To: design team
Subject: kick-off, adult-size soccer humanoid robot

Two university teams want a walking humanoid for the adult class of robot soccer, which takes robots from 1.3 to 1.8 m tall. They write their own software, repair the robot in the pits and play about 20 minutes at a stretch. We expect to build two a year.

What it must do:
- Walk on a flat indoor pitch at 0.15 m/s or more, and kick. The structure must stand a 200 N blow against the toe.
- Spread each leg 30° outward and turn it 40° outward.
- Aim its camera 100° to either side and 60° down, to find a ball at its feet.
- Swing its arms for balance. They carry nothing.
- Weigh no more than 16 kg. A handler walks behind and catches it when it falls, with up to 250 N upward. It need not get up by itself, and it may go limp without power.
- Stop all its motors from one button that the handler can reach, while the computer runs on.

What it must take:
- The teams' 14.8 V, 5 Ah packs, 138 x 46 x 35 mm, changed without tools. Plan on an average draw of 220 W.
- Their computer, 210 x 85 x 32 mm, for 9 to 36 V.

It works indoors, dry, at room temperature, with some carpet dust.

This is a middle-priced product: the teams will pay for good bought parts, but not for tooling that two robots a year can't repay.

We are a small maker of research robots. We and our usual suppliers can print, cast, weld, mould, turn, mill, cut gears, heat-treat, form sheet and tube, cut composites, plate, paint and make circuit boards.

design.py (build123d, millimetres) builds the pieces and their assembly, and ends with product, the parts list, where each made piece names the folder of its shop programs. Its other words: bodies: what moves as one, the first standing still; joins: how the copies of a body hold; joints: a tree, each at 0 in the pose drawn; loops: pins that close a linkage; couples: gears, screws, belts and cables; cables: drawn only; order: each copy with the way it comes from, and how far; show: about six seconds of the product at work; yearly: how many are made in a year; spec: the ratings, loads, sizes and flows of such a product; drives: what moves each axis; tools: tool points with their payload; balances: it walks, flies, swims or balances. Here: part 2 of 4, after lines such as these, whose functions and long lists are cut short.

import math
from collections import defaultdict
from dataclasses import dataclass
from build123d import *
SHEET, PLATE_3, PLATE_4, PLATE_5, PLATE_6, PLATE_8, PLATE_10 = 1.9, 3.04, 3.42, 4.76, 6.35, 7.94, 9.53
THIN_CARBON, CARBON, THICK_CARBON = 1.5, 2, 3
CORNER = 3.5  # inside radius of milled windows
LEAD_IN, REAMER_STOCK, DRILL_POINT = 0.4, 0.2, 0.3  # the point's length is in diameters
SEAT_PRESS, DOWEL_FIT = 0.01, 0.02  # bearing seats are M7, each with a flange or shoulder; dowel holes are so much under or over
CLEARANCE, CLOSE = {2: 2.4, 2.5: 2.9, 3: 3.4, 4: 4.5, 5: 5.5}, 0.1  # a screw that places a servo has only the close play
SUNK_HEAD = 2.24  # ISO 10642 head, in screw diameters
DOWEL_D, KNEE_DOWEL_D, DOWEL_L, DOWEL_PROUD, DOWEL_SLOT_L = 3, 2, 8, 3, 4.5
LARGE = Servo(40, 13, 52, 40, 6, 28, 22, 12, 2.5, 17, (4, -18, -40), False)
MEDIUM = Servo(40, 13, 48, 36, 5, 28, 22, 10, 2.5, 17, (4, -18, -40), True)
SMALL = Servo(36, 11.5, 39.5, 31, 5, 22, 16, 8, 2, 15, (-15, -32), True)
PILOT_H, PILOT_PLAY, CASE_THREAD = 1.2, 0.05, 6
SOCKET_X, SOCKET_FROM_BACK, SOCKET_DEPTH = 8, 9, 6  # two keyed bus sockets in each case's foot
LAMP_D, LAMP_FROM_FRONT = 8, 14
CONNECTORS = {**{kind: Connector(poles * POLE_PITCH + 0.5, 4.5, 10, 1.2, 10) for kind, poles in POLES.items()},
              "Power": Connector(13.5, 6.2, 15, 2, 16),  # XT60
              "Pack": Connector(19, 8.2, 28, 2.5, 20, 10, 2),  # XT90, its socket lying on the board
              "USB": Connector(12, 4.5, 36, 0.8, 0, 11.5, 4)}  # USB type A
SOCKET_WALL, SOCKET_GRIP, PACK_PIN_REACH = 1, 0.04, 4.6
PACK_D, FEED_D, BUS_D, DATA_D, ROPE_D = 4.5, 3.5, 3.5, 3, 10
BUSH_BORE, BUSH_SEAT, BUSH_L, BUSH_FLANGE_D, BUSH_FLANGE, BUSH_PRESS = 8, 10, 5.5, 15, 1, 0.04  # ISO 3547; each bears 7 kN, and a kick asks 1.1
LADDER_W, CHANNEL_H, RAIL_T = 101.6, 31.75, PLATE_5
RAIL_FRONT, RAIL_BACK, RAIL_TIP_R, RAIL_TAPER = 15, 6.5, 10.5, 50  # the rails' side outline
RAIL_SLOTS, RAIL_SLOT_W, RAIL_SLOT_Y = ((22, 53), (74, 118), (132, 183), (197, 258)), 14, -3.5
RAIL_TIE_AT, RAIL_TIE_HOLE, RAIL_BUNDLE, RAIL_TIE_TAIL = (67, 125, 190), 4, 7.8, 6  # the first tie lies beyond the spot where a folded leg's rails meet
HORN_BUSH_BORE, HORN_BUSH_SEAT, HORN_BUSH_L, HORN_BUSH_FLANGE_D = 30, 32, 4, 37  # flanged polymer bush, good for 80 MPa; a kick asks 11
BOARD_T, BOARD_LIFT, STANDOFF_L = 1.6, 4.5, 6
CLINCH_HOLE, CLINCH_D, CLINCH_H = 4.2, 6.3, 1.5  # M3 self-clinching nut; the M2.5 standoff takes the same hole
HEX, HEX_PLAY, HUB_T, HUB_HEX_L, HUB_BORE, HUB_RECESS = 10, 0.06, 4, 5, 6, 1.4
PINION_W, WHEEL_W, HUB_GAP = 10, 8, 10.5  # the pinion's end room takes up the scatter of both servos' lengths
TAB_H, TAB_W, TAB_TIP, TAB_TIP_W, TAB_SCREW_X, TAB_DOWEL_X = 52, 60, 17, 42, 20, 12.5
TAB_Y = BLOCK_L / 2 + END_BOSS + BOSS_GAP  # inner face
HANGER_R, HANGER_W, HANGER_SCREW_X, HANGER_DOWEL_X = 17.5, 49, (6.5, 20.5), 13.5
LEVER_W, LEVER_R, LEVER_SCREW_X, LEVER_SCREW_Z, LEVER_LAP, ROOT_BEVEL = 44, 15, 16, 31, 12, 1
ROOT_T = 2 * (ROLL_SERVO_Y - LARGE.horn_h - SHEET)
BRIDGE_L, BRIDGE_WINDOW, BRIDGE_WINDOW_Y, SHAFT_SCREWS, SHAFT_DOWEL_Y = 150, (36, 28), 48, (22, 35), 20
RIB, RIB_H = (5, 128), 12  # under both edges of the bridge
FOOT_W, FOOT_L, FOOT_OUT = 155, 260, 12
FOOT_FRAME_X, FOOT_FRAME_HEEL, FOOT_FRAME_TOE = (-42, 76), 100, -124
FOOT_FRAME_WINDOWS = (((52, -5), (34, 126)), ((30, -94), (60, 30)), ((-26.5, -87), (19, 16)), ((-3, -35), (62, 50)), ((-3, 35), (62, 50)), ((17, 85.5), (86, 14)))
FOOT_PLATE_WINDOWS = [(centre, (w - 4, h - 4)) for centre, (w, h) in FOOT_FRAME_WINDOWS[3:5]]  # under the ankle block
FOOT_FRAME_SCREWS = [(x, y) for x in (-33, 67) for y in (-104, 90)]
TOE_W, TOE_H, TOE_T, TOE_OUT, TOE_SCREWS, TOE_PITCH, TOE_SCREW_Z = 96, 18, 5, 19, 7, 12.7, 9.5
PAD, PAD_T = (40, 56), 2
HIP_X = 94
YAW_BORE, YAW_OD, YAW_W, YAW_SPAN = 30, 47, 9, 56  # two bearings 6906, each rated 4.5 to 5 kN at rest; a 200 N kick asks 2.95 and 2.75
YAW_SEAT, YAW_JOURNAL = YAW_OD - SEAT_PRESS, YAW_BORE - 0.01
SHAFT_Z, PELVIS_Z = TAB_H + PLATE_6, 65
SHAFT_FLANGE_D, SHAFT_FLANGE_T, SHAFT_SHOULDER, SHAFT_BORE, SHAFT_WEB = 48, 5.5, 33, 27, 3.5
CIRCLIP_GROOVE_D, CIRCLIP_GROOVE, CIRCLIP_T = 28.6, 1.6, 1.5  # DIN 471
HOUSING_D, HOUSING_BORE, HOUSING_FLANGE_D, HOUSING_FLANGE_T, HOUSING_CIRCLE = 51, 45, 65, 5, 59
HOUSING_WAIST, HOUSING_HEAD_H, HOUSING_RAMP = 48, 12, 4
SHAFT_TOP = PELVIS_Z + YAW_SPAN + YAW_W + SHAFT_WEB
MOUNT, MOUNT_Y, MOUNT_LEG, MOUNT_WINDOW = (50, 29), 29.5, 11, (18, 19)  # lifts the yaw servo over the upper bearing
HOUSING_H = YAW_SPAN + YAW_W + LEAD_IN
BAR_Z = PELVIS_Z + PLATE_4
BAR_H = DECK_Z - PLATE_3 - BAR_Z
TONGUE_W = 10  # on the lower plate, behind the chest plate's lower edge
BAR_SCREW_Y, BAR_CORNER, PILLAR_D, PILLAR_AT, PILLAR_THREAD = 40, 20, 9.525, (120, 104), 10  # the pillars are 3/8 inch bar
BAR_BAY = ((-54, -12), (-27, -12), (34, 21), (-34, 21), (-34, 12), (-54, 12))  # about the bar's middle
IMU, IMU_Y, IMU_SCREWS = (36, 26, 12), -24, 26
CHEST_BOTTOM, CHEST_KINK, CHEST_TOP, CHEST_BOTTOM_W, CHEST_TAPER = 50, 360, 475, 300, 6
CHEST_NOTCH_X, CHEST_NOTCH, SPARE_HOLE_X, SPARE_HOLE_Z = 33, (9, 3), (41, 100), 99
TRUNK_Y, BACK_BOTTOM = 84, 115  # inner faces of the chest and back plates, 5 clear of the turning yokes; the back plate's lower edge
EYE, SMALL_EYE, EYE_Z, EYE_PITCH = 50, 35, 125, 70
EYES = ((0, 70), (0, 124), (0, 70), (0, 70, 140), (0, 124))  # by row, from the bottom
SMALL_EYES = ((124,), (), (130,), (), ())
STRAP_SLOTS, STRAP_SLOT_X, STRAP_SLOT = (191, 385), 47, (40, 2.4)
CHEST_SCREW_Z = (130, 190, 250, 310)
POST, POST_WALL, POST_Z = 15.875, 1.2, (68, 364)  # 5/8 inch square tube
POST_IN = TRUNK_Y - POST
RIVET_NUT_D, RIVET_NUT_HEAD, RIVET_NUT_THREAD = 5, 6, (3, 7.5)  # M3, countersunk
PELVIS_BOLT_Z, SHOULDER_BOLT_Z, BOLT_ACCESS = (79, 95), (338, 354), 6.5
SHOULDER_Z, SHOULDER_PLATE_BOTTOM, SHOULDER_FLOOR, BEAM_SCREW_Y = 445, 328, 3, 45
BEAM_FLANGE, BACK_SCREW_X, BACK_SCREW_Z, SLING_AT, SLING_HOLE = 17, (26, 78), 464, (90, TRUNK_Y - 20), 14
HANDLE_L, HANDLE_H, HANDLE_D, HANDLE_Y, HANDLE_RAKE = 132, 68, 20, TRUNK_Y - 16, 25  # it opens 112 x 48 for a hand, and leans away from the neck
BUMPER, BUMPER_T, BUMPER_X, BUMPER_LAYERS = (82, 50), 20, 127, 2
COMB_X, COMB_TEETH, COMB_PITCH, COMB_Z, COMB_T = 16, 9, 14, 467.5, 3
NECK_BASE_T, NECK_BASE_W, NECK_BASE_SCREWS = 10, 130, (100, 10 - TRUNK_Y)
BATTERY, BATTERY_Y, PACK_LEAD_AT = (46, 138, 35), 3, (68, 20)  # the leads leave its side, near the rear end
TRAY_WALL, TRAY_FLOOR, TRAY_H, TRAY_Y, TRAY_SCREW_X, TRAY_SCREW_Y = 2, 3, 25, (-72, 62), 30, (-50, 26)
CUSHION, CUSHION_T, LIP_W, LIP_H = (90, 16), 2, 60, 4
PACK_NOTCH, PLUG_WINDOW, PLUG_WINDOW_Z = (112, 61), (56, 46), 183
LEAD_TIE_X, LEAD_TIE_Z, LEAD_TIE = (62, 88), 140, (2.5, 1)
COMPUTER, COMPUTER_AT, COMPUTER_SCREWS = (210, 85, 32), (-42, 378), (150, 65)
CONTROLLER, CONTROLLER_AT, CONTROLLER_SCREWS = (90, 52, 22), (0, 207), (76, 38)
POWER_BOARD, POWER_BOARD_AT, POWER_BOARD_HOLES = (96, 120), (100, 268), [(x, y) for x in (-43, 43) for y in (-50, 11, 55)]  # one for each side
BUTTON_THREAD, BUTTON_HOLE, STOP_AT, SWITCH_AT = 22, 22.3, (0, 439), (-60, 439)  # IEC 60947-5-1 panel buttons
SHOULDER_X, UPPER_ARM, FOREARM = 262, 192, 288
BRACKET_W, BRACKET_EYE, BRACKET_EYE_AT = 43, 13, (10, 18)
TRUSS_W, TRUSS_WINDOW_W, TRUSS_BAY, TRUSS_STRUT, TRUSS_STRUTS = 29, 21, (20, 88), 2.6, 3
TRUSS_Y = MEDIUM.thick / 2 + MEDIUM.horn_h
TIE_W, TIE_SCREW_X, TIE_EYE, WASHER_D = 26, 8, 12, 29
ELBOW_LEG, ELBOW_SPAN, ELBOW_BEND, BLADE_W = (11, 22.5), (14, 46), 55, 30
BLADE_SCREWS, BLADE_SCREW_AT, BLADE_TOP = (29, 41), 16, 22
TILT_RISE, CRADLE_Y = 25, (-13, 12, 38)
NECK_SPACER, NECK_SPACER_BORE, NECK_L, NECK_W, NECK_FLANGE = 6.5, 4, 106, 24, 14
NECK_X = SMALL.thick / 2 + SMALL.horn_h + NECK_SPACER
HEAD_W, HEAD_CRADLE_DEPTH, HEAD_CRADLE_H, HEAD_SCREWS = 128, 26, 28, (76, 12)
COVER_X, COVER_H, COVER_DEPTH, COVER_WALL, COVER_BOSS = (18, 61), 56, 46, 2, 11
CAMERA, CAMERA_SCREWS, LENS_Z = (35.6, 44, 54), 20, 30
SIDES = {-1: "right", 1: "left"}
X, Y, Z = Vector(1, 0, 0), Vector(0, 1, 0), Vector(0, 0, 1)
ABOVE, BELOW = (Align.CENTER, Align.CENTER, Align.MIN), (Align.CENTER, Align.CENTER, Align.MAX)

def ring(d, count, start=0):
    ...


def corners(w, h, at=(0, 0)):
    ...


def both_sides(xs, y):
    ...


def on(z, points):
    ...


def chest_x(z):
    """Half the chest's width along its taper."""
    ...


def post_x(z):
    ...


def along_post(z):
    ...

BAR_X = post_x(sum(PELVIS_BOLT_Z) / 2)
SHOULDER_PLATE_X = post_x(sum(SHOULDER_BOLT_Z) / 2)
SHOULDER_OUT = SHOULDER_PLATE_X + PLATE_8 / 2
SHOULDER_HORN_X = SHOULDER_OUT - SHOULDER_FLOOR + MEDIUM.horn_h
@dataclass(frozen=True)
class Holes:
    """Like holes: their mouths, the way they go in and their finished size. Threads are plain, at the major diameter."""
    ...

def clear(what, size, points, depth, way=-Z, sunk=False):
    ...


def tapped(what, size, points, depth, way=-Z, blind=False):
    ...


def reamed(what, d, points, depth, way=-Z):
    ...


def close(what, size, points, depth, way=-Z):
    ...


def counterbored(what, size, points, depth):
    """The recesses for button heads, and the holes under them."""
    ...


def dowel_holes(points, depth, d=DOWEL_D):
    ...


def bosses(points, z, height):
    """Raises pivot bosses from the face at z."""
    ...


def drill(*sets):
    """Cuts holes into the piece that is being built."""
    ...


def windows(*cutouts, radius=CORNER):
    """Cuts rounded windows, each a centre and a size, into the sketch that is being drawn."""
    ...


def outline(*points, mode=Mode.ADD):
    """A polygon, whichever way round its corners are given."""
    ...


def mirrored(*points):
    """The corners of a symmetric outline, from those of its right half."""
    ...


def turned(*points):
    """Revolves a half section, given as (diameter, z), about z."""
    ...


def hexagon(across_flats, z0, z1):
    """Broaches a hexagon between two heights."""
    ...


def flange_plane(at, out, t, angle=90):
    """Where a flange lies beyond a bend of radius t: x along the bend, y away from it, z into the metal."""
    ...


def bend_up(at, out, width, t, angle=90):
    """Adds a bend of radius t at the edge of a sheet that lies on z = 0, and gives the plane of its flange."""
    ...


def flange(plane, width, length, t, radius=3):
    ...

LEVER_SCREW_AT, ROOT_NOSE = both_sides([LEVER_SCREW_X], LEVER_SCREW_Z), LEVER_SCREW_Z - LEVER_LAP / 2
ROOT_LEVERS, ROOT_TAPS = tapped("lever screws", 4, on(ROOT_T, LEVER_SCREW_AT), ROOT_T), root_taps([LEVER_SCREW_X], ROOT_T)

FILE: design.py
def make_ankle_root():
    """Stands on the foot; its bevelled nose goes up between the two levers."""
    with BuildPart() as part:
        with BuildSketch():
            outline(*mirrored((LEVER_W / 2, ROOT_NOSE), (LEVER_W / 2, TAB_H)))
            windows(((0, (ROOT_NOSE + TAB_H) / 2), (22, 19)))
        extrude(amount=ROOT_T)
        chamfer(part.edges().filter_by(Axis.X).group_by(Axis.Y)[0], ROOT_BEVEL)
        drill(ROOT_LEVERS, ROOT_TAPS)
    return part.part


TAB_SCREW_AT, TAB_DOWEL_AT = (corners(2 * x, 2 * TAB_Y + PLATE_6) for x in (TAB_SCREW_X, TAB_DOWEL_X))
HANGER_Y, SHAFT_DOWEL_AT = (WHEEL_W + PLATE_6) / 2, [(0, end * SHAFT_DOWEL_Y) for end in SIDES]
BRIDGE_TABS = clear("tab screws", 4, on(PLATE_6, TAB_SCREW_AT), PLATE_6)
BRIDGE_HANGER = counterbored("hanger screws", 4, on(PLATE_6, both_sides(HANGER_SCREW_X, HANGER_Y)), PLATE_6)
BRIDGE_SHAFT = clear("shaft screws", 4, on(PLATE_6, corners(*SHAFT_SCREWS)), PLATE_6)
BRIDGE_DOWELS = dowel_holes(on(PLATE_6, [*TAB_DOWEL_AT, *both_sides([HANGER_DOWEL_X], HANGER_Y), *SHAFT_DOWEL_AT]), PLATE_6)


RIB_AT = both_sides([(TAB_W - RIB[0]) / 2], 0)


def make_yoke_bridge():
    """A channel: its ribs carry a kick's moment from the tabs to the yaw shaft, and the roll gears' tooth force from the hanger to the tabs.
    Its dowel holes put wheel and bushes on one axis."""
    with BuildPart() as part:
        with BuildSketch():
            RectangleRounded(TAB_W, BRIDGE_L, 5)
            windows(*[((0, end * BRIDGE_WINDOW_Y), BRIDGE_WINDOW) for end in SIDES], radius=8)
        extrude(amount=PLATE_6)
        with BuildSketch(), Locations(*RIB_AT):
            Rectangle(*RIB)
        extrude(amount=-RIB_H)
        drill(BRIDGE_TABS, *BRIDGE_HANGER, BRIDGE_SHAFT, BRIDGE_DOWELS)
    return part.part


# ================================================================ feet: origin under the ankle; hand +1 is the left foot
def handed(hand, points):
    return [(hand * x, y) for x, y in points]


FOOT_SCREW_AT = [*TAB_SCREW_AT, *both_sides([LEVER_SCREW_X], 0)]
TOE_SCREW_X = [(k - (TOE_SCREWS - 1) / 2) * TOE_PITCH for k in range(TOE_SCREWS)]


def foot_frame_holes(hand):
    return {
        "uprights": clear("tab and root screws", 4, on(PLATE_3, FOOT_SCREW_AT), PLATE_3),
        "dowels": dowel_holes(on(PLATE_3, handed(hand, TAB_DOWEL_AT[::2])), PLATE_3),
        "plate": tapped("foot plate screws", 2.5, on(PLATE_3, handed(hand, FOOT_FRAME_SCREWS)), PLATE_3),
        "toe": tapped("toe bar screws", 3, [(hand * TOE_OUT + x, FOOT_FRAME_TOE, TOE_SCREW_Z) for x in TOE_SCREW_X], PLATE_3, Y),
    }


def foot_frame_slots(hand):
    return Holes("dowel slot", on(PLATE_3, handed(hand, TAB_DOWEL_AT[1::2])), -Z, DOWEL_D + DOWEL_FIT, PLATE_3, "slotted")


def foot_frame(mirror_it):
    """Each tab is placed by its inner dowel, in a reamed hole, and squared by its outer one, in a slot that takes up the error in their distance."""
    front, slots = FOOT_FRAME_TOE + 2 * PLATE_3, foot_frame_slots(1)
    with BuildPart() as part:
        with BuildSketch():
            with Locations((sum(FOOT_FRAME_X) / 2, (front + FOOT_FRAME_HEEL) / 2)):
                RectangleRounded(FOOT_FRAME_X[1] - FOOT_FRAME_X[0], FOOT_FRAME_HEEL - front, 5)
            windows(*FOOT_FRAME_WINDOWS)
            with Locations(*[(x, y) for x, y, _ in slots.points]):
                SlotOverall(DOWEL_SLOT_L, slots.d, mode=Mode.SUBTRACT)
        extrude(amount=PLATE_3)
        flange(bend_up((TOE_OUT, front, 0), -Y, TOE_W - 4, PLATE_3), TOE_W - 4, TOE_H - 0.5 - 2 * PLATE_3, PLATE_3)
        drill(*foot_frame_holes(1).values())
        if mirror_it:
            mirror(about=Plane.YZ, mode=Mode.REPLACE)
    return part.part


def make_left_foot_frame():
    return foot_frame(False)


def make_right_foot_frame():
    return foot_frame(True)


def foot_plate_holes(hand):
    return {
        "uprights": clear("tab and root screws", 4, on(0, FOOT_SCREW_AT), THICK_CARBON, Z, sunk=True),
        "frame": clear("frame screws", 2.5, on(0, handed(hand, FOOT_FRAME_SCREWS)), THICK_CARBON, Z, sunk=True),
    }


def foot_plate(mirror_it):
    with BuildPart() as part:
        with BuildSketch():
            with Locations((FOOT_OUT, 0)):
                RectangleRounded(FOOT_W, FOOT_L, 6)
            windows(*FOOT_PLATE_WINDOWS, radius=8)
        extrude(amount=THICK_CARBON)
        drill(*foot_plate_holes(1).values())
        if mirror_it:
            mirror(about=Plane.YZ, mode=Mode.REPLACE)
    return part.part


def make_left_foot_plate():
    return foot_plate(False)


def make_right_foot_plate():
    return foot_plate(True)


def make_sole_pad():
    with BuildPart() as part:
        with BuildSketch():
            RectangleRounded(*PAD, 6)
        extrude(amount=PAD_T)
    return part.part


TOE_HOLES = clear("toe bar screws", 3, [(x, TOE_SCREW_Z, TOE_T) for x in TOE_SCREW_X], TOE_T)


def make_toe_bar():
    with BuildPart() as part:
        with BuildSketch(), Locations((0, TOE_H / 2)):
            RectangleRounded(TOE_W, TOE_H, 3)
        extrude(amount=TOE_T)
        drill(TOE_HOLES)
    return part.part


# ================================================================ hip yaw and pelvis
SHAFT_SEAT, SHAFT_L = PELVIS_Z - SHAFT_Z, SHAFT_TOP - SHAFT_Z
SHAFT_FLOOR = SHAFT_L - SHAFT_WEB
SHAFT_FOOT = [(SHAFT_FLANGE_D, 0), (SHAFT_FLANGE_D, SHAFT_FLANGE_T), (SHAFT_SHOULDER, SHAFT_FLANGE_T), (SHAFT_SHOULDER, SHAFT_SEAT), (YAW_JOURNAL, SHAFT_SEAT)]
SHAFT_GROOVE = [(YAW_JOURNAL, SHAFT_FLOOR), (CIRCLIP_GROOVE_D, SHAFT_FLOOR), (CIRCLIP_GROOVE_D, SHAFT_FLOOR + CIRCLIP_GROOVE), (YAW_JOURNAL, SHAFT_FLOOR + CIRCLIP_GROOVE)]
SHAFT_END = [(YAW_JOURNAL, SHAFT_L - LEAD_IN), (YAW_JOURNAL - 2 * LEAD_IN, SHAFT_L)]
SHAFT_PILOT = [(LARGE.pilot + 2 * LEAD_IN, SHAFT_L), (LARGE.pilot, SHAFT_L - LEAD_IN), (LARGE.pilot, SHAFT_FLOOR)]
SHAFT_HORN = clear("horn screws", LARGE.screw, on(SHAFT_L, LARGE.horn_holes(8)), SHAFT_WEB)
SHAFT_TAPS = tapped("bridge screws", 4, on(0, corners(*SHAFT_SCREWS)), SHAFT_FLANGE_T, Z)
SHAFT_DOWELS = reamed("dowels", DOWEL_D - DOWEL_FIT, on(0, SHAFT_DOWEL_AT), SHAFT_FLANGE_T, Z)


def make_yaw_shaft():
    """Its top is bolted to the horn, by screws that go up through the bore."""
    with BuildPart() as part:
        turned((SHAFT_BORE, 0), *SHAFT_FOOT, *SHAFT_GROOVE, *SHAFT_END, *SHAFT_PILOT, (SHAFT_BORE, SHAFT_FLOOR))
        drill(SHAFT_HORN, SHAFT_TAPS, SHAFT_DOWELS)
    return part.part


HOUSING_PILOT, HOUSING_COLLAR = HOUSING_D - PILOT_PLAY, PLATE_4 + HOUSING_FLANGE_T
HOUSING_BELOW = [(HOUSING_PILOT - 2 * LEAD_IN, 0), (HOUSING_PILOT, LEAD_IN), (HOUSING_PILOT, PLATE_4), (HOUSING_FLANGE_D, PLATE_4)]
HOUSING_ABOVE = [(HOUSING_FLANGE_D, HOUSING_COLLAR), (HOUSING_PILOT, HOUSING_COLLAR), (HOUSING_PILOT, HOUSING_HEAD_H), (HOUSING_WAIST, HOUSING_HEAD_H + HOUSING_RAMP),
                 (HOUSING_WAIST, HOUSING_H - HOUSING_HEAD_H - HOUSING_RAMP), (HOUSING_PILOT, HOUSING_H - HOUSING_HEAD_H), (HOUSING_PILOT, HOUSING_H - LEAD_IN), (HOUSING_PILOT - 2 * LEAD_IN, HOUSING_H)]
HOUSING_UPPER_SEAT = [(YAW_SEAT + 2 * LEAD_IN, HOUSING_H), (YAW_SEAT, YAW_SPAN + YAW_W), (YAW_SEAT, YAW_SPAN), (HOUSING_BORE, YAW_SPAN)]
HOUSING_LOWER_SEAT = [(YAW_SEAT + 2 * LEAD_IN, 0), (YAW_SEAT, LEAD_IN), (YAW_SEAT, YAW_W), (HOUSING_BORE, YAW_W)]
HOUSING_SCREW_AT = ring(HOUSING_CIRCLE, 4, 45)
HOUSING_TAPS = tapped("pelvis screws", 3, on(PLATE_4, HOUSING_SCREW_AT), HOUSING_FLANGE_T, Z)


def make_yaw_housing():
    """Its ends sit in bores of both pelvis plates, which take the leg's moment as a couple."""
    with BuildPart() as part:
        turned(*HOUSING_BELOW, *HOUSING_ABOVE, *HOUSING_UPPER_SEAT, *reversed(HOUSING_LOWER_SEAT))
        drill(HOUSING_TAPS)
    return part.part


MOUNT_LEGS = both_sides([LARGE.column], -sum(LARGE.rows[1:]) / 2)
MOUNT_SERVO = close("servo screws", LARGE.screw, on(PLATE_3, [(x, -y) for x, y in LARGE.case_holes()]), PLATE_3)
MOUNT_TAPS = tapped("pelvis screws", 4, on(PLATE_3, MOUNT_LEGS), PLATE_3 + MOUNT_LEG)


def make_yaw_servo_mount():
    """Origin on the yaw axis. The servo lies on top, and the two legs stand on the upper pelvis plate, behind the housing."""
    with BuildPart() as part:
        with BuildSketch():
            with Locations((0, MOUNT_Y)):
                RectangleRounded(*MOUNT, 4)
            windows(((0, MOUNT_Y), MOUNT_WINDOW))
        extrude(amount=PLATE_3)
        bosses(MOUNT_LEGS, 0, -MOUNT_LEG)
        drill(MOUNT_SERVO, MOUNT_TAPS)
    return part.part


PELVIS_W, PELVIS_SCREW_AT = 2 * BAR_X + PLATE_10 + 3, [*corners(2 * BAR_X, 2 * BAR_SCREW_Y), *corners(*PILLAR_AT)]
LOWER_SPACERS = clear("bar and pillar screws", 4, on(0, PELVIS_SCREW_AT), PLATE_4, Z, sunk=True)
LOWER_HOUSINGS = clear("housing screws", 3, on(0, [(side * HIP_X + x, y) for side in SIDES for x, y in HOUSING_SCREW_AT]), PLATE_4, Z, sunk=True)
LOWER_IMU = clear("inertial unit screws", 3, on(0, [(side * IMU_SCREWS / 2, IMU_Y) for side in SIDES]), PLATE_4, Z)
LOWER_PILOTS = Holes("housings' feet", on(0, both_sides([HIP_X], 0)), Z, HOUSING_D, PLATE_4, "bored")


def make_lower_pelvis_plate():
    """A tongue in front of each yoke backs the chest plate, so that neither its own bow nor a push brings its lower edge nearer."""
    with BuildPart() as part:
        with BuildSketch() as plate:
            Rectangle(PELVIS_W, 2 * POST_IN)
            with Locations(*both_sides([HIP_X], -POST_IN)):
                Rectangle(TONGUE_W, 2 * POST)
            fillet(plate.vertices(), CORNER)
            windows(((0, 26), (102, 66)), ((0, -51.5), (102, 19)), *[(at, (28, 22)) for at in both_sides([37], IMU_Y)], *[(at, (68, 26)) for at in corners(210, 94)], radius=6)
        extrude(amount=PLATE_4)
        drill(LOWER_SPACERS, LOWER_HOUSINGS, LOWER_IMU, LOWER_PILOTS)
    return part.part


TRAY_SCREW_AT = [at for y in TRAY_SCREW_Y for at in both_sides([TRAY_SCREW_X], y)]
UPPER_SPACERS = clear("bar and pillar screws", 4, on(PLATE_3, PELVIS_SCREW_AT), PLATE_3)
UPPER_MOUNTS = close("servo mounts' screws", 4, on(PLATE_3, [(side * HIP_X + x, y) for side in SIDES for x, y in MOUNT_LEGS]), PLATE_3)
UPPER_TRAY = tapped("tray screws", 3, on(PLATE_3, TRAY_SCREW_AT), PLATE_3)
UPPER_PILOTS = Holes("housings' heads", on(PLATE_3, both_sides([HIP_X], 0)), -Z, HOUSING_D, PLATE_3, "bored")


def make_upper_pelvis_plate():
    """The battery strap passes through the notch in its rear edge."""
    with BuildPart() as part:
        with BuildSketch():
            RectangleRounded(PELVIS_W, 2 * POST_IN, 3)
            windows(((0, -12), (118, 58)), ((0, POST_IN), (106, 64)), *[(at, (66, 26)) for at in both_sides([105], -48)], *[(at, (66, 22)) for at in both_sides([105], 50)], radius=6)
            windows(((0, -55), (44, 14)))
        extrude(amount=PLATE_3)
        drill(UPPER_SPACERS, UPPER_MOUNTS, UPPER_TRAY, UPPER_PILOTS)
    return part.part


def post_taps(heights, centre, base, outward):
    """The posts' bolts go into both ends of a plate; they follow the posts' slant across its thickness."""
    return [tapped("post bolts", 3, [(end * POST_IN, z - base, PLATE_8 / 2 + outward * (post_x(z) - centre)) for z in heights], 9.5, -end * X, blind=True) for end in SIDES]


BAR_TAPS = [*post_taps(PELVIS_BOLT_Z, BAR_X, BAR_Z, 1),
            *[tapped("pelvis screws", 4, [(end * BAR_SCREW_Y, y, PLATE_8 / 2) for end in SIDES], PILLAR_THREAD, way, blind=True) for y, way in ((0, Y), (BAR_H, -Y))]]


def make_pelvis_bar():
    """The strut between its two windows carries the yaw housing's couple from one pelvis plate to the other."""
    with BuildSketch() as bay:
        outline(*BAR_BAY)
        fillet(bay.vertices(), CORNER)
    with BuildPart() as part:
        with BuildSketch():
            outline(*mirrored((POST_IN, 0), (POST_IN, BAR_H - BAR_CORNER), (POST_IN - BAR_CORNER, BAR_H)))
            with Locations((0, BAR_H / 2)), PolarLocations(0, 2):
                add(bay.sketch, mode=Mode.SUBTRACT)
        extrude(amount=PLATE_8)
        drill(*BAR_TAPS)
    return part.part


PILLAR_TAPS = [tapped("pelvis screws", 4, [(0, 0, z)], PILLAR_THREAD, way, blind=True) for z, way in ((0, Z), (BAR_H, -Z))]


def make_pelvis_pillar():
    with BuildPart() as part:
        Cylinder(PILLAR_D / 2, BAR_H, align=ABOVE)
        drill(*PILLAR_TAPS)
    return part.part


TRAY_W, BATTERY_Z = 2 * (BATTERY[0] + CUSHION_T) + 1, TRAY_FLOOR + CUSHION_T
TRAY_HOLES = clear("tray screws", 3, on(TRAY_FLOOR, TRAY_SCREW_AT), TRAY_FLOOR, sunk=True)


def make_battery_tray():
    """With the strap undone, the packs lift over the lip at the rear and slide out through the back plate."""
    length, lip = TRAY_Y[1] - TRAY_Y[0], BATTERY_Y + BATTERY[1] / 2 + 0.5
    with BuildPart() as part:
        with Locations((0, sum(TRAY_Y) / 2, 0)):
            Box(TRAY_W + 2 * TRAY_WALL, length, TRAY_H, align=ABOVE)
        fillet(part.edges().filter_by(Axis.Z).group_by(Axis.Y)[0], 3)
        with Locations((0, sum(TRAY_Y) / 2 + TRAY_WALL, TRAY_FLOOR)):
            Box(TRAY_W, length, TRAY_H, align=ABOVE, mode=Mode.SUBTRACT)
        with BuildSketch(Plane.YZ):
            outline((TRAY_Y[1], 0), (lip + TRAY_FLOOR, 0), (lip + TRAY_FLOOR, BATTERY_Z + LIP_H), (lip, BATTERY_Z + LIP_H), (lip, TRAY_FLOOR), (TRAY_Y[1], TRAY_FLOOR))
        extrude(amount=LIP_W / 2, both=True)
        with BuildSketch(), Locations((0, sum(TRAY_SCREW_Y) / 2)):
            RectangleRounded(76, 54, 6)
        extrude(amount=TRAY_FLOOR, mode=Mode.SUBTRACT)
        drill(TRAY_HOLES)
    return part.part


def make_battery_cushion():
    """Keeps the packs off the tray's screws; on the walls it gives way to packs that are 2 mm over size."""
    with BuildPart() as part:
        with BuildSketch():
            RectangleRounded(*CUSHION, 3)
        extrude(amount=CUSHION_T)
    return part.part


# ================================================================ trunk frame and plates
POST_ACCESS = Holes("key access", [(0, -POST / 2, along_post(z)) for z in PELVIS_BOLT_Z + SHOULDER_BOLT_Z], Y, BOLT_ACCESS, POST_WALL)
POST_BOLTS = clear("frame bolts", 3, [(0, POST / 2 - POST_WALL, along_post(z)) for z in PELVIS_BOLT_Z + SHOULDER_BOLT_Z], POST_WALL, Y)
POST_NUTS = Holes("rivet nuts", [(0, -POST / 2, along_post(z)) for z in CHEST_SCREW_Z], Y, RIVET_NUT_D, POST_WALL, sink=RIVET_NUT_HEAD)


def make_trunk_post():
    with BuildPart() as part:
        with BuildSketch(Plane.XY.offset(along_post(POST_Z[0]))):
            Rectangle(POST, POST)
            Rectangle(POST - 2 * POST_WALL, POST - 2 * POST_WALL, mode=Mode.SUBTRACT)
        extrude(amount=along_post(POST_Z[1]) - along_post(POST_Z[0]))
        drill(POST_ACCESS, POST_BOLTS, POST_NUTS)
    return part.part


SHOULDER_TOP = CHEST_TOP - SHEET - SHOULDER_Z
SHOULDER_POCKET, SHOULDER_POCKET_AT = (MEDIUM.width + 2, 80), (0, -20)
SHOULDER_SERVO = clear("servo screws", MEDIUM.screw, on(SHOULDER_FLOOR, MEDIUM.case_holes()), SHOULDER_FLOOR)
SHOULDER_TAPS = [*post_taps(SHOULDER_BOLT_Z, SHOULDER_PLATE_X, SHOULDER_Z, -1),
                 tapped("beam screws", 3, [(end * BEAM_SCREW_Y, SHOULDER_TOP, PLATE_8 / 2) for end in SIDES], 9, -Y, blind=True)]


def make_shoulder_plate():
    """Origin on the shoulder's pitch axis; the servo sits in the pocket of the inner face, which is on top."""
    bottom = SHOULDER_PLATE_BOTTOM - SHOULDER_Z
    with BuildPart() as part:
        with BuildSketch() as plate:
            outline(*mirrored((POST_IN, bottom), (POST_IN, bottom + 34), (BEAM_SCREW_Y + 5, -64), (BEAM_SCREW_Y + 5, SHOULDER_TOP)))
            fillet(plate.vertices().filter_by_position(Axis.Y, -65, -63), 10)
            Circle(MEDIUM.horn_d / 2 + 1, mode=Mode.SUBTRACT)
            windows(((0, -88), (94, 48)), ((0, -97), (108, 30)), *[((side * 34.5, -21), (21, 76)) for side in SIDES], radius=6)
        extrude(amount=PLATE_8)
        with BuildSketch(Plane.XY.offset(SHOULDER_FLOOR)), Locations(SHOULDER_POCKET_AT):
            RectangleRounded(*SHOULDER_POCKET, CORNER)
        extrude(amount=PLATE_8, mode=Mode.SUBTRACT)
        drill(SHOULDER_SERVO, *SHOULDER_TAPS)
    return part.part


def flipped(points):
    return [(x, -y) for x, y in points]


COMB_SCREW_X = [COMB_X + side * (COMB_TEETH / 2 - 2) * COMB_PITCH for side in SIDES]
NECK_BASE_SCREW_AT = [(COMB_X + side * NECK_BASE_SCREWS[0] / 2, NECK_BASE_SCREWS[1]) for side in SIDES]
PAN_SCREW_AT = flipped(SMALL.case_holes())
BEAM_SHOULDERS = clear("shoulder plate screws", 3, on(0, corners(2 * SHOULDER_PLATE_X, 2 * BEAM_SCREW_Y)), SHEET, Z)
BEAM_PAN = clear("pan servo screws", SMALL.screw, on(SHEET, flipped(PAN_SCREW_AT)), SHEET)
BEAM_HANDLE = clear("handle screws", 5, on(SHEET, [(side * HANDLE_L / 2, -HANDLE_Y) for side in SIDES]), SHEET)
BEAM_NECK_BASE = clear("neck base screws", 3, on(SHEET, flipped(NECK_BASE_SCREW_AT)), SHEET)
BEAM_NUTS = [Holes("chest plate nuts", [(x, TRUNK_Y, CHEST_TOP - COMB_Z) for x in COMB_SCREW_X], -Y, CLINCH_HOLE, SHEET),
             Holes("back plate nuts", [(x, -TRUNK_Y, CHEST_TOP - z) for x, z in both_sides(BACK_SCREW_X, BACK_SCREW_Z)], Y, CLINCH_HOLE, SHEET)]


def make_shoulder_beam():
    """A shallow channel, drawn upside down: +y is the robot's front. Handle and sling pull next to the rear flange."""
    with BuildPart() as part:
        with BuildSketch():
            Rectangle(2 * SHOULDER_OUT, 2 * (TRUNK_Y - 2 * SHEET))
            windows(*[((side * 51, 14), (50, 100)) for side in SIDES], *[((side * 134, 2), (58, 138)) for side in SIDES],
                    *[((side * 91, 14), (16, 100)) for side in SIDES], ((0, -56), (32, 20)), radius=6)
            with Locations(*[(side * SLING_AT[0], -SLING_AT[1]) for side in SIDES]):
                Circle(SLING_HOLE / 2, mode=Mode.SUBTRACT)
        extrude(amount=SHEET)
        for side in SIDES:
            flange(bend_up(side * Y * (TRUNK_Y - 2 * SHEET), side * Y, 2 * SHOULDER_OUT, SHEET), 2 * SHOULDER_OUT, BEAM_FLANGE - 2 * SHEET, SHEET)
        drill(BEAM_SHOULDERS, BEAM_PAN, BEAM_HANDLE, BEAM_NECK_BASE, *BEAM_NUTS)
    return part.part


def trunk_outline(bottom):
    with BuildSketch() as plate:
        outline(*mirrored((chest_x(bottom), bottom), (chest_x(CHEST_KINK), CHEST_KINK), (chest_x(CHEST_KINK), CHEST_TOP)))
        fillet(plate.vertices().group_by(Axis.Y)[0] + plate.vertices().group_by(Axis.Y)[-1], 4)
    return plate.sketch


CHEST_POSTS, BACK_POSTS = (clear("post screws", 3, on(t, [(side * post_x(z), z) for side in SIDES for z in CHEST_SCREW_Z]), t) for t in (CARBON, THIN_CARBON))
CHEST_COMB = clear("comb screws", 3, on(CARBON, [(x, COMB_Z) for x in COMB_SCREW_X]), CARBON)
CHEST_SPARES = clear("spare fixings", 3, on(CARBON, both_sides(SPARE_HOLE_X, SPARE_HOLE_Z)), CARBON)

def make_chest_plate():
    with BuildPart() as part:
        with BuildSketch():
            add(trunk_outline(CHEST_BOTTOM))
            for d, rows in ((EYE, EYES), (SMALL_EYE, SMALL_EYES)):
                with Locations(*[at for row, xs in enumerate(rows) for at in both_sides(xs, EYE_Z + row * EYE_PITCH)]):
                    Circle(d / 2, mode=Mode.SUBTRACT)
            with Locations(*[at for z in STRAP_SLOTS for at in both_sides([STRAP_SLOT_X], z)]):
                SlotOverall(*STRAP_SLOT, rotation=90, mode=Mode.SUBTRACT)
            with Locations(*both_sides([CHEST_NOTCH_X], CHEST_BOTTOM)):
                SlotOverall(CHEST_NOTCH[0], 2 * CHEST_NOTCH[1], mode=Mode.SUBTRACT)
        extrude(amount=CARBON)
        drill(CHEST_POSTS, CHEST_COMB, CHEST_SPARES)
    return part.part


BACK_BEAM = clear("beam screws", 3, on(THIN_CARBON, both_sides(BACK_SCREW_X, BACK_SCREW_Z)), THIN_CARBON)
BACK_COMPUTER = clear("computer screws", 3, on(THIN_CARBON, corners(*COMPUTER_SCREWS, COMPUTER_AT)), THIN_CARBON)
BACK_CONTROLLER = clear("controller screws", 3, on(THIN_CARBON, corners(*CONTROLLER_SCREWS, CONTROLLER_AT)), THIN_CARBON)
BACK_BOARD = clear("power board screws", 2.5, on(THIN_CARBON, [(side * POWER_BOARD_AT[0] + x, POWER_BOARD_AT[1] + y) for side in SIDES for x, y in POWER_BOARD_HOLES]), THIN_CARBON)
BACK_TIES = clear("cable ties", 3, on(THIN_CARBON, both_sides(LEAD_TIE_X, LEAD_TIE_Z)), THIN_CARBON)


def make_back_plate():
    """Carries the electronics on its inner face, which is on top, and is closed behind the boards. The packs pass through the notch, their plugs through the windows."""
    with BuildPart() as part:
        with BuildSketch():
            add(trunk_outline(BACK_BOTTOM))
            windows(((0, BACK_BOTTOM), (PACK_NOTCH[0], 2 * PACK_NOTCH[1])), (COMPUTER_AT, (130, 70)), (CONTROLLER_AT, (60, 36)), radius=6)
            windows(*[(at, PLUG_WINDOW) for at in both_sides([POWER_BOARD_AT[0]], PLUG_WINDOW_Z)], radius=6)
            with Locations(STOP_AT, SWITCH_AT):
                Circle(BUTTON_HOLE / 2, mode=Mode.SUBTRACT)
            with Locations((112, EYE_Z + 3.6 * EYE_PITCH)):
                Circle(EYE / 2, mode=Mode.SUBTRACT)
        extrude(amount=THIN_CARBON)
        drill(BACK_POSTS, BACK_BEAM, BACK_COMPUTER, BACK_CONTROLLER, BACK_BOARD, BACK_TIES)
    return part.part


def make_back_bumper():
    """Stiff closed-cell foam over the shoulder beam's flange. The robot falls and lies on these, and not on its stop button."""
    with BuildPart() as part:
        with BuildSketch() as pad:
            Rectangle(*BUMPER, align=(Align.CENTER, Align.MIN))
            fillet(pad.vertices().group_by(Axis.Y)[-1], 15)
        extrude(amount=BUMPER_T)
    return part.part


COMB_HOLES = clear("comb screws", 3, [(x, COMB_Z, COMB_T) for x in COMB_SCREW_X], COMB_T)


def make_edge_comb():
    """The pale zigzag guard on the chest plate's top edge."""
    xs = [COMB_X + (k - COMB_TEETH) * COMB_PITCH / 2 for k in range(2 * COMB_TEETH + 1)]
    with BuildPart() as part:
        with BuildSketch():
            outline(*[(x, COMB_Z - 5 + 4 * (k % 2)) for k, x in enumerate(xs)], *[(x, COMB_Z + 5 + 7 * (k % 2)) for k, x in enumerate(reversed(xs))])
            with Locations((xs[-1], COMB_Z)):
                Rectangle(5, 11, align=(Align.MAX, Align.MAX))
        extrude(amount=COMB_T)
        drill(COMB_HOLES)
    return part.part


NECK_BASE_SCREW_HOLES = clear("beam screws", 3, on(NECK_BASE_T, NECK_BASE_SCREW_AT), NECK_BASE_T)
NECK_BASE_PAN = clear("pan servo screws", SMALL.screw, on(NECK_BASE_T, PAN_SCREW_AT), NECK_BASE_T)


def make_neck_base():
    """Lifts the pan servo off the beam; its front bar lies over the chest plate's edge."""
    front, bar, stem = -TRUNK_Y - CARBON, -TRUNK_Y + 16, SMALL.width / 2 + 2
    with BuildPart() as part:
        with BuildSketch() as plate:
            outline((COMB_X - NECK_BASE_W / 2, front), (COMB_X + NECK_BASE_W / 2, front), (COMB_X + NECK_BASE_W / 2, bar), (stem, bar),
                    (stem, SMALL.bottom), (-stem, SMALL.bottom), (-stem, bar), (COMB_X - NECK_BASE_W / 2, bar))
            fillet(plate.vertices(), 4)
            windows(((0, -47), (28, 60)), ((0, 26), (18, 18)), radius=5)
            Circle(SMALL.horn_d / 2 + 1.5, mode=Mode.SUBTRACT)
        extrude(amount=NECK_BASE_T)
        drill(NECK_BASE_SCREW_HOLES, NECK_BASE_PAN)
    return part.part


# ================================================================ arms
BRACKET_REACH = SHOULDER_X + MEDIUM.rows[2] - SHOULDER_HORN_X
BRACKET_PILOT = Holes("horn pilot", [(0, 0, SHEET)], -Z, MEDIUM.pilot, SHEET, "reamed")
BRACKET_HORN = clear("horn screws", MEDIUM.screw, on(SHEET, MEDIUM.horn_holes(4)), SHEET)
BRACKET_SERVO = [clear("servo screws", MEDIUM.screw, [(x, side * (MEDIUM.thick / 2 + SHEET), BRACKET_REACH) for x in (-MEDIUM.column, MEDIUM.column)], SHEET, -side * Y) for side in SIDES]


def make_shoulder_bracket():
    half = MEDIUM.thick / 2 - SHEET
    with BuildPart() as part:
        with BuildSketch():
            Rectangle(BRACKET_W, 2 * half)
        extrude(amount=SHEET)
        for side in SIDES:
            cheek = bend_up(side * Y * half, side * Y, BRACKET_W, SHEET)
            flange(cheek, BRACKET_W, BRACKET_REACH + 5 - 2 * SHEET, SHEET)
            with Locations(cheek), Locations(*both_sides(BRACKET_EYE_AT[:1], BRACKET_EYE_AT[1])):
                Hole(BRACKET_EYE / 2, SHEET)
        drill(BRACKET_PILOT, BRACKET_HORN, *BRACKET_SERVO)
    return part.part


TRUSS_HORNS = [clear("horn screws", MEDIUM.screw, on(SHEET, [(x, y - drop) for drop in (0, UPPER_ARM) for x, y in ring(MEDIUM.circle, 4, start)]), SHEET) for start in (0, 45)]
TRUSS_PILOTS = Holes("horn pilots", on(SHEET, [(0, 0), (0, -UPPER_ARM)]), -Z, MEDIUM.pilot, SHEET, "reamed")
TRUSS_TIE = clear("tie screws", 3, on(SHEET, both_sides([TIE_SCREW_X], -UPPER_ARM / 2)), SHEET)


def make_arm_truss():
    """Origin on the shoulder's roll axis; the elbow lies toward -y."""
    step = (TRUSS_BAY[1] - TRUSS_BAY[0]) / TRUSS_STRUTS
    slant = math.degrees(math.atan2(step, TRUSS_WINDOW_W))
    with BuildSketch() as bay:
        with Locations((0, sum(TRUSS_BAY) / 2 - UPPER_ARM / 2)):
            Rectangle(TRUSS_WINDOW_W, TRUSS_BAY[1] - TRUSS_BAY[0])
        for k in range(TRUSS_STRUTS):
            with Locations((0, TRUSS_BAY[0] + (k + 0.5) * step - UPPER_ARM / 2)):
                Rectangle(2 * TRUSS_W, TRUSS_STRUT, rotation=slant * (-1) ** k, mode=Mode.SUBTRACT)
        fillet(bay.vertices(), 1)
        mirror(about=Plane.XZ)
    with BuildPart() as part:
        with BuildSketch():
            with Locations((0, -UPPER_ARM / 2)):
                SlotCenterToCenter(UPPER_ARM, TRUSS_W, rotation=90)
                add(bay.sketch, mode=Mode.SUBTRACT)
        extrude(amount=SHEET)
        drill(TRUSS_PILOTS, *TRUSS_HORNS, TRUSS_TIE)
    return part.part


WASHER_HOLES = clear("horn screws", MEDIUM.screw, on(SHEET, MEDIUM.horn_holes(8)), SHEET)


def make_horn_washer():
    with BuildPart() as part:
        Cylinder(WASHER_D / 2, SHEET, align=ABOVE)
        Hole(HUB_BORE / 2)
        drill(WASHER_HOLES)
    return part.part


TIE_TAPS = [tapped("truss screws", 3, [(side * TIE_SCREW_X, end * TRUSS_Y, PLATE_10 / 2) for side in SIDES], 7, -end * Y, blind=True) for end in SIDES]


def make_arm_tie():
    with BuildPart() as part:
        with BuildSketch():
            Rectangle(TIE_W, 2 * TRUSS_Y)
            SlotOverall(2 * TIE_EYE, TIE_EYE + 4, rotation=90, mode=Mode.SUBTRACT)
        extrude(amount=PLATE_10)
        drill(*TIE_TAPS)
    return part.part


ELBOW_MID = sum(ELBOW_SPAN) / 2
BLADE_PLANE = flange_plane((ELBOW_LEG[1], ELBOW_MID, 0), X, PLATE_3, ELBOW_BEND)
ELBOW_SERVO = clear("servo screws", MEDIUM.screw, [(MEDIUM.column, -y, 0) for y in MEDIUM.rows[1:]], PLATE_3, Z)
ELBOW_TAPS = tapped("strip screws", 3, [tuple(BLADE_PLANE.from_local_coords((ELBOW_MID - y, BLADE_SCREW_AT))) for y in BLADE_SCREWS], PLATE_3, BLADE_PLANE.z_dir)


def make_elbow_bracket():
    """Origin on the elbow's axis, y down the forearm. Both arms take the same bracket: in front on the right arm, behind on the left."""
    span = ELBOW_SPAN[1] - ELBOW_SPAN[0]
    with BuildPart() as part:
        with BuildSketch() as leg:
            with Locations((sum(ELBOW_LEG) / 2, ELBOW_MID)):
                Rectangle(ELBOW_LEG[1] - ELBOW_LEG[0], span)
            fillet(leg.vertices().group_by(Axis.X)[0], 3)
        extrude(amount=PLATE_3)
        with BuildSketch(bend_up((ELBOW_LEG[1], ELBOW_MID, 0), X, span, PLATE_3, ELBOW_BEND)):
            outline((-span / 2, 0), (span / 2, 0), (span / 2, 10), (span / 2 - 10, BLADE_W), (-span / 2, BLADE_W))
        extrude(amount=PLATE_3)
        drill(ELBOW_SERVO, ELBOW_TAPS)
    return part.part


STRIP_HOLES = clear("bracket screws", 3, [(0, y, THICK_CARBON) for y in BLADE_SCREWS], THICK_CARBON)


def make_forearm_strip():
    with BuildPart() as part:
        with BuildSketch(), Locations((0, (BLADE_TOP + FOREARM) / 2)):
            RectangleRounded(BLADE_W, FOREARM - BLADE_TOP, 3)
        extrude(amount=THICK_CARBON)
        drill(STRIP_HOLES)
    return part.part


# ================================================================ neck and head
CRADLE_PILOT = Holes("horn pilot", [(0, 0, SHEET)], -Z, SMALL.pilot, SHEET, "reamed")
CRADLE_HORN = clear("horn screws", SMALL.screw, on(SHEET, SMALL.horn_holes(4)), SHEET)
CRADLE_SERVO = [clear("servo screws", SMALL.screw, [(side * (SMALL.thick / 2 + SHEET), -y, TILT_RISE + x) for x, y in SMALL.case_holes()], SHEET, -side * X) for side in SIDES]


def make_neck_cradle():
    """Sits on the pan horn and holds the tilt servo between its cheeks."""
    half, (front, cheek, rear) = SMALL.thick / 2 - SHEET, CRADLE_Y
    with BuildPart() as part:
        with BuildSketch() as base:
            outline(*mirrored((half, front), (half, rear)))
            fillet(base.vertices().group_by(Axis.Y)[0], 8)
        extrude(amount=SHEET)
        for side in SIDES:
            plane = bend_up((side * half, (cheek + rear) / 2, 0), side * X, rear - cheek, SHEET)
            flange(plane, rear - cheek, TILT_RISE + SMALL.width / 2 + 0.5 - 2 * SHEET, SHEET, 2)
        drill(CRADLE_PILOT, CRADLE_HORN, *CRADLE_SERVO)
    return part.part


NECK_SPACER_HOLES = clear("horn screws", SMALL.screw, on(NECK_SPACER, SMALL.horn_holes(4)), NECK_SPACER)
NECK_SPACER_OUTSIDE = [(SMALL.horn_d, 0), (SMALL.horn_d, NECK_SPACER), (SMALL.pilot - PILOT_PLAY, NECK_SPACER),
                       (SMALL.pilot - PILOT_PLAY, NECK_SPACER + PILOT_H - LEAD_IN), (SMALL.pilot - PILOT_PLAY - 2 * LEAD_IN, NECK_SPACER + PILOT_H)]
NECK_SPACER_INSIDE = [(NECK_SPACER_BORE, HUB_RECESS), (SMALL.pilot, HUB_RECESS), (SMALL.pilot, LEAD_IN), (SMALL.pilot + 2 * LEAD_IN, 0)]


def make_neck_spacer():
    with BuildPart() as part:
        turned(*NECK_SPACER_INSIDE, *NECK_SPACER_OUTSIDE, (NECK_SPACER_BORE, NECK_SPACER + PILOT_H))
        drill(NECK_SPACER_HOLES)
    return part.part


NECK_PILOT = Holes("spacer pilot", [(0, 0, PLATE_3)], -Z, SMALL.pilot, PLATE_3, "reamed")
NECK_HORN = clear("horn screws", SMALL.screw, on(PLATE_3, SMALL.horn_holes(4)), PLATE_3)
NECK_HEAD = clear("head screws", 3, [(side * HEAD_SCREWS[1] / 2, NECK_L - PLATE_3, HEAD_SCREWS[0] / 2 - NECK_X) for side in SIDES], PLATE_3, Y)


def make_neck_arm():
    """Origin on the tilt axis; the flange at the top turns outward under the head."""
    top = NECK_L - 2 * PLATE_3
    with BuildPart() as part:
        with BuildSketch():
            Rectangle(NECK_W, top, align=(Align.CENTER, Align.MIN))
            Circle(NECK_W / 2)
            with Locations((0, top / 2 + 4)):
                SlotOverall(68, 12, rotation=90, mode=Mode.SUBTRACT)
        extrude(amount=PLATE_3)
        flange(bend_up((0, top, 0), Y, NECK_W, PLATE_3), NECK_W, NECK_FLANGE, PLATE_3)
        drill(NECK_PILOT, NECK_HORN, NECK_HEAD)
    return part.part


HEAD_COVERS = clear("cover screws", 3, on(0, corners(*HEAD_SCREWS)), SHEET, Z)
HEAD_CAMERA = clear("camera screws", 3, on(0, both_sides([CAMERA_SCREWS / 2], 0)), SHEET, Z)


def make_head_cradle():
    half = HEAD_W / 2 - 2 * SHEET
    with BuildPart() as part:
        with BuildSketch():
            Rectangle(2 * half, HEAD_CRADLE_DEPTH)
        extrude(amount=SHEET)
        for side in SIDES:
            flange(bend_up(side * X * half, side * X, HEAD_CRADLE_DEPTH, SHEET), HEAD_CRADLE_DEPTH, HEAD_CRADLE_H - 2 * SHEET, SHEET, 12)
        drill(HEAD_COVERS, HEAD_CAMERA)
    return part.part


def cover_body(inset, floor):
    """A rounded cheek of the head, open toward the camera."""
    with BuildPart() as body:
        with BuildSketch(Plane.XZ) as front:
            outline((COVER_X[0], floor), (COVER_X[1] - inset, floor), (COVER_X[1] - inset, COVER_H - inset), (COVER_X[0], COVER_H - inset))
            fillet(front.vertices().group_by(Axis.X)[-1], 20 - inset)
        extrude(amount=COVER_DEPTH / 2 - inset, both=True)
        rims = body.faces().filter_by(Axis.Y).edges()
        fillet([edge for edge in rims if edge.center().X > COVER_X[0] + 1], 13 - inset)
    return body.part


def make_head_cover():
    with BuildPart() as part:
        add(cover_body(0, 0))
        add(cover_body(COVER_WALL, COVER_WALL), mode=Mode.SUBTRACT)
        with Locations((COVER_X[0], 0, COVER_WALL)):
            Box(HEAD_SCREWS[0] / 2 + 4 - COVER_X[0], HEAD_SCREWS[1] + 7, COVER_BOSS - COVER_WALL, align=(Align.MIN, Align.CENTER, Align.MIN))
        drill(Holes("tapping screws", on(0, corners(*HEAD_SCREWS)[1::2]), Z, 2.3, COVER_BOSS - 1.5))
    return part.part


# ================================================================ bought parts
def servo_threads(servo):
    return [tapped("front", servo.screw, on(0, servo.case_holes()), CASE_THREAD), tapped("back", servo.screw, on(-servo.thick, servo.case_holes(*servo.rows)), CASE_THREAD, Z)]


def horn_threads(servo):
    faces = [(servo.horn_h, -Z), (-servo.thick - servo.horn_h, Z)][:1 + servo.idler]
    return [tapped("horn", servo.screw, on(z, servo.horn_holes(8)), servo.horn_h - 0.5, way) for z, way in faces]


def socket_place(servo, side):
    """At the floor of a bus socket, z outward."""
    return Location(Plane((side * SOCKET_X, SOCKET_DEPTH - servo.bottom, SOCKET_FROM_BACK - servo.thick), x_dir=X, z_dir=-Y))


def lamp_place(servo):
    return Location(Plane((0, servo.top - 1, -LAMP_FROM_FRONT), x_dir=X, z_dir=Y))


def plug_section(kind, under=0):
    with BuildSketch() as section:
        Rectangle(CONNECTORS[kind].width - under, CONNECTORS[kind].thick - under)
        chamfer(section.vertices().group_by(Axis.Y)[-1], CONNECTORS[kind].key)
    return section.sketch


def servo_case(servo, lamp=True):
    half = servo.width / 2
    with BuildPart() as part:
        with BuildSketch() as face:
            outline(*mirrored((half, -servo.bottom), (half, servo.top)))
            chamfer(face.vertices(), 3)
        extrude(amount=-servo.thick)
        with Locations(*[(side * half, (servo.top - servo.bottom) / 2, -servo.thick / 2) for side in SIDES]):
            Box(3, servo.top + servo.bottom - 14, servo.thick - 2 * CASE_THREAD - 3, mode=Mode.SUBTRACT)
        with BuildSketch(Plane.XY.offset(-CASE_THREAD), Plane.XY.offset(CASE_THREAD - servo.thick + 10)) as seams:
            add(face.sketch_local)
            offset(amount=-0.4, mode=Mode.SUBTRACT)
        extrude(amount=-0.5, mode=Mode.SUBTRACT)
        Cylinder(servo.pilot / 2, servo.thick if servo.idler else 12, align=BELOW, mode=Mode.SUBTRACT)
        for side in SIDES:
            extrude(socket_place(servo, side) * plug_section("Bus", SOCKET_GRIP), SOCKET_DEPTH, mode=Mode.SUBTRACT)
        if lamp:
            with Locations(lamp_place(servo)):
                Cylinder(LAMP_D / 2, 1, align=ABOVE, mode=Mode.SUBTRACT)
        drill(*servo_threads(servo))
    return part.part


def servo_horn(servo):
    boss = servo.pilot - PILOT_PLAY
    front = [(boss, 0.5), (servo.horn_d, 0.5), (servo.horn_d, servo.horn_h), (boss, servo.horn_h), (boss, servo.horn_h + PILOT_H - LEAD_IN),
             (boss - 2 * LEAD_IN, servo.horn_h + PILOT_H), (0, servo.horn_h + PILOT_H)]
    back = [(d, -servo.thick - z) for d, z in reversed(front)] if servo.idler else [(0, -12), (boss, -12)]
    with BuildPart() as part:
        turned(*back, *front)
        hexagon(2.5, servo.horn_h - 1, servo.horn_h + PILOT_H)
        drill(*horn_threads(servo))
    return part.part


def make_servo_lamp():
    with BuildPart() as part:
        Cylinder(LAMP_D / 2, 1.3, align=ABOVE)
    return part.part


def plug(kind):
    """Its nose stands on z = 0, its lead leaves at the top."""
    size = CONNECTORS[kind]
    with BuildPart() as part:
        extrude(plug_section(kind), size.length)
        with BuildSketch(Plane.XY.offset(size.depth + 0.5)):
            RectangleRounded(size.width + size.grip, size.thick + size.grip, 0.8)
        extrude(amount=size.length - size.depth - 0.5)
    return part.part


def socket(kind):
    size = CONNECTORS[kind]
    with BuildPart() as part:
        Box(size.width + 2 * SOCKET_WALL, size.thick + 2 * SOCKET_WALL, size.height, align=ABOVE)
        extrude(Pos(0, 0, size.height) * plug_section(kind, SOCKET_GRIP), -size.depth, mode=Mode.SUBTRACT)
    return part.part


def flanged_bush(bore, seat, length, flange_d):
    """The flange stands on z = 0."""
    d, end = seat + BUSH_PRESS, BUSH_FLANGE - length
    with BuildPart() as part:
        turned((bore, end), (d - 0.6, end), (d, end + 0.6), (d, 0), (flange_d, 0), (flange_d, BUSH_FLANGE), (bore + 0.6, BUSH_FLANGE), (bore, BUSH_FLANGE - 0.3))
    return part.part


def make_pivot_bush():
    return flanged_bush(BUSH_BORE, BUSH_SEAT, BUSH_L, BUSH_FLANGE_D)


def make_horn_bush():
    return flanged_bush(HORN_BUSH_BORE, HORN_BUSH_SEAT, HORN_BUSH_L, HORN_BUSH_FLANGE_D)


def raceway(shoulder, width):
    return [(shoulder, width / 4), (shoulder - 1, width / 2), (shoulder, 3 * width / 4)]


def bearing_inner(bore, shoulder, width):
    with BuildPart() as part:
        turned((bore, 0), (shoulder, 0), *raceway(shoulder, width), (shoulder, width), (bore, width))
    return part.part


def bearing_outer(shoulder, od, width):
    """The shields lie 0.3 under the rings' faces."""
    land, inside = od - (od - shoulder) / 3, shoulder + 0.06
    with BuildPart() as part:
        turned((inside, 0.3), (land, 0.3), (land, 0), (od, 0), (od, width), (land, width), (land, width - 0.3), (inside, width - 0.3), *reversed(raceway(inside, width)))
    return part.part


def make_circlip():
    """DIN 471, for a 30 mm shaft."""
    with BuildPart() as part:
        with BuildSketch():
            with Locations((0.8, 0)):
                Circle(17)
            with Locations((-16.7, -4), (-16.7, 4)):
                Circle(2.5)
                Circle(1, mode=Mode.SUBTRACT)
            Circle(CIRCLIP_GROOVE_D / 2, mode=Mode.SUBTRACT)
            Rectangle(YAW_BORE, 3.2, align=(Align.MAX, Align.CENTER), mode=Mode.SUBTRACT)
        extrude(amount=CIRCLIP_T)
    return part.part


def screw(head, d, length):
    """ISO 4762 cap, ISO 7380 button, ISO 10642 countersunk or pan-head tapping screw; the head bears on z = 0."""
    tip = [(0, -length), (0.76 * d, -length), (d, 0.12 * d - length)]
    key = {2: 1.5, 2.5: 1.5, 2.9: 2, 3: 2, 4: 2.5, 5: 3}[d]
    with BuildPart() as part:
        if head == "Cap":
            head_d, top, key = {2: 3.8, 2.5: 4.5, 3: 5.5, 4: 7}[d], d, {2: 1.5, 2.5: 2, 3: 2.5, 4: 3}[d]
            turned(*tip, (d, 0), (head_d, 0), (head_d, 0.9 * d), (head_d - 0.2 * d, d), (0, d))
        elif head == "Countersunk":
            top = 0
            turned(*tip, (d, (1 - SUNK_HEAD) * d / 2), (SUNK_HEAD * d, 0), (0, 0))
        else:
            head_d, top = {2.5: (4.7, 1.4), 2.9: (5.5, 2.4), 3: (5.7, 1.65), 4: (7.6, 2.2), 5: (9.5, 2.75)}[d]
            tip = [(0, -length), (0.6, -length), (d, 2.3 - length)] if head == "Tapping" else tip
            turned(*tip, (d, 0), (head_d, 0), (head_d, 0.15 * top), (0.9 * head_d, 0.45 * top), (0.55 * head_d, top), (0, top))
        hexagon(key, top - 0.45 * d, top)
    return part.part


def nut(d):
    """ISO 10511, with a nylon insert."""
    flats, height = {2.5: (5, 2.75), 3: (5.5, 4)}[d]
    with BuildPart() as part:
        with BuildSketch():
            RegularPolygon(flats / 2, 6, major_radius=False)
            Circle(d / 2, mode=Mode.SUBTRACT)
        extrude(amount=0.8 * d)
        turned((d, 0.8 * d), (0.95 * flats, 0.8 * d), (0.8 * flats, height), (d, height))
    return part.part


def make_clinch_nut():
    with BuildPart() as part:
        turned((3, -0.9), (CLINCH_HOLE, -0.9), (CLINCH_HOLE, 0), (CLINCH_D, 0), (CLINCH_D, CLINCH_H), (3, CLINCH_H))
    return part.part


def make_standoff():
    with BuildPart() as part:
        Cylinder(CLINCH_HOLE / 2, STANDOFF_L, align=ABOVE)
        Hole(2.5 / 2)
    return part.part


def make_rivet_nut():
    """As set: its head lies flush with z = 0, and its bulge behind the post's wall."""
    (mouth, end), bulge = RIVET_NUT_THREAD, RIVET_NUT_D + 1.5
    with BuildPart() as part:
        turned((CLEARANCE[3], 0), (RIVET_NUT_HEAD, 0), (RIVET_NUT_D, (RIVET_NUT_HEAD - RIVET_NUT_D) / 2), (RIVET_NUT_D, POST_WALL), (bulge, POST_WALL), (bulge, POST_WALL + 1),
               (RIVET_NUT_D, POST_WALL + 1), (RIVET_NUT_D, end), (3, end), (3, mouth), (CLEARANCE[3], mouth))
    return part.part


def make_cable_tie():
    """Through two holes in the back plate, whose outer face is z = 0, and round one leg's leads."""
    (width, t), span, grip = LEAD_TIE, LEAD_TIE_X[1] - LEAD_TIE_X[0], THIN_CARBON + FEED_D
    with BuildPart() as part:
        with BuildSketch(Plane.XZ), Locations((0, grip / 2)):
            RectangleRounded(span + t, grip + 2 * t, t)
            Rectangle(span - t, grip, mode=Mode.SUBTRACT)
        extrude(amount=width / 2, both=True)
        with Locations((0, 0, grip)):
            Box(2 * width, 2 * width, 4, align=ABOVE)
    return part.part


def dowel(d, length):
    with BuildPart() as part:
        Cylinder(d / 2, length, align=ABOVE)
        chamfer(part.edges().filter_by(GeomType.CIRCLE), d / 10)
    return part.part


def make_rail_tie():
    """Through a hole in a ladder's rail, whose outer face is x = 0, and round the rail's edge and the leads that lie on it."""
    width, t = LEAD_TIE
    near, far = math.sqrt(RAIL_TIE_HOLE ** 2 - width ** 2) / 2, RAIL_BACK - RAIL_SLOT_Y
    with BuildPart() as part:
        with BuildSketch():
            with Locations(((RAIL_BUNDLE - RAIL_T) / 2, (near + far) / 2)):
                RectangleRounded(RAIL_T + RAIL_BUNDLE + 2 * t, far - near + 2 * t, t)
                Rectangle(RAIL_T + RAIL_BUNDLE, far - near, mode=Mode.SUBTRACT)
        extrude(amount=width / 2, both=True)
        with Locations((RAIL_BUNDLE, (near + far) / 2)):
            Box(4, 2 * width, 2 * width, align=(Align.MIN, Align.CENTER, Align.CENTER))
            Box(4 + RAIL_TIE_TAIL, t, width, align=(Align.MIN, Align.CENTER, Align.CENTER))
    return part.part
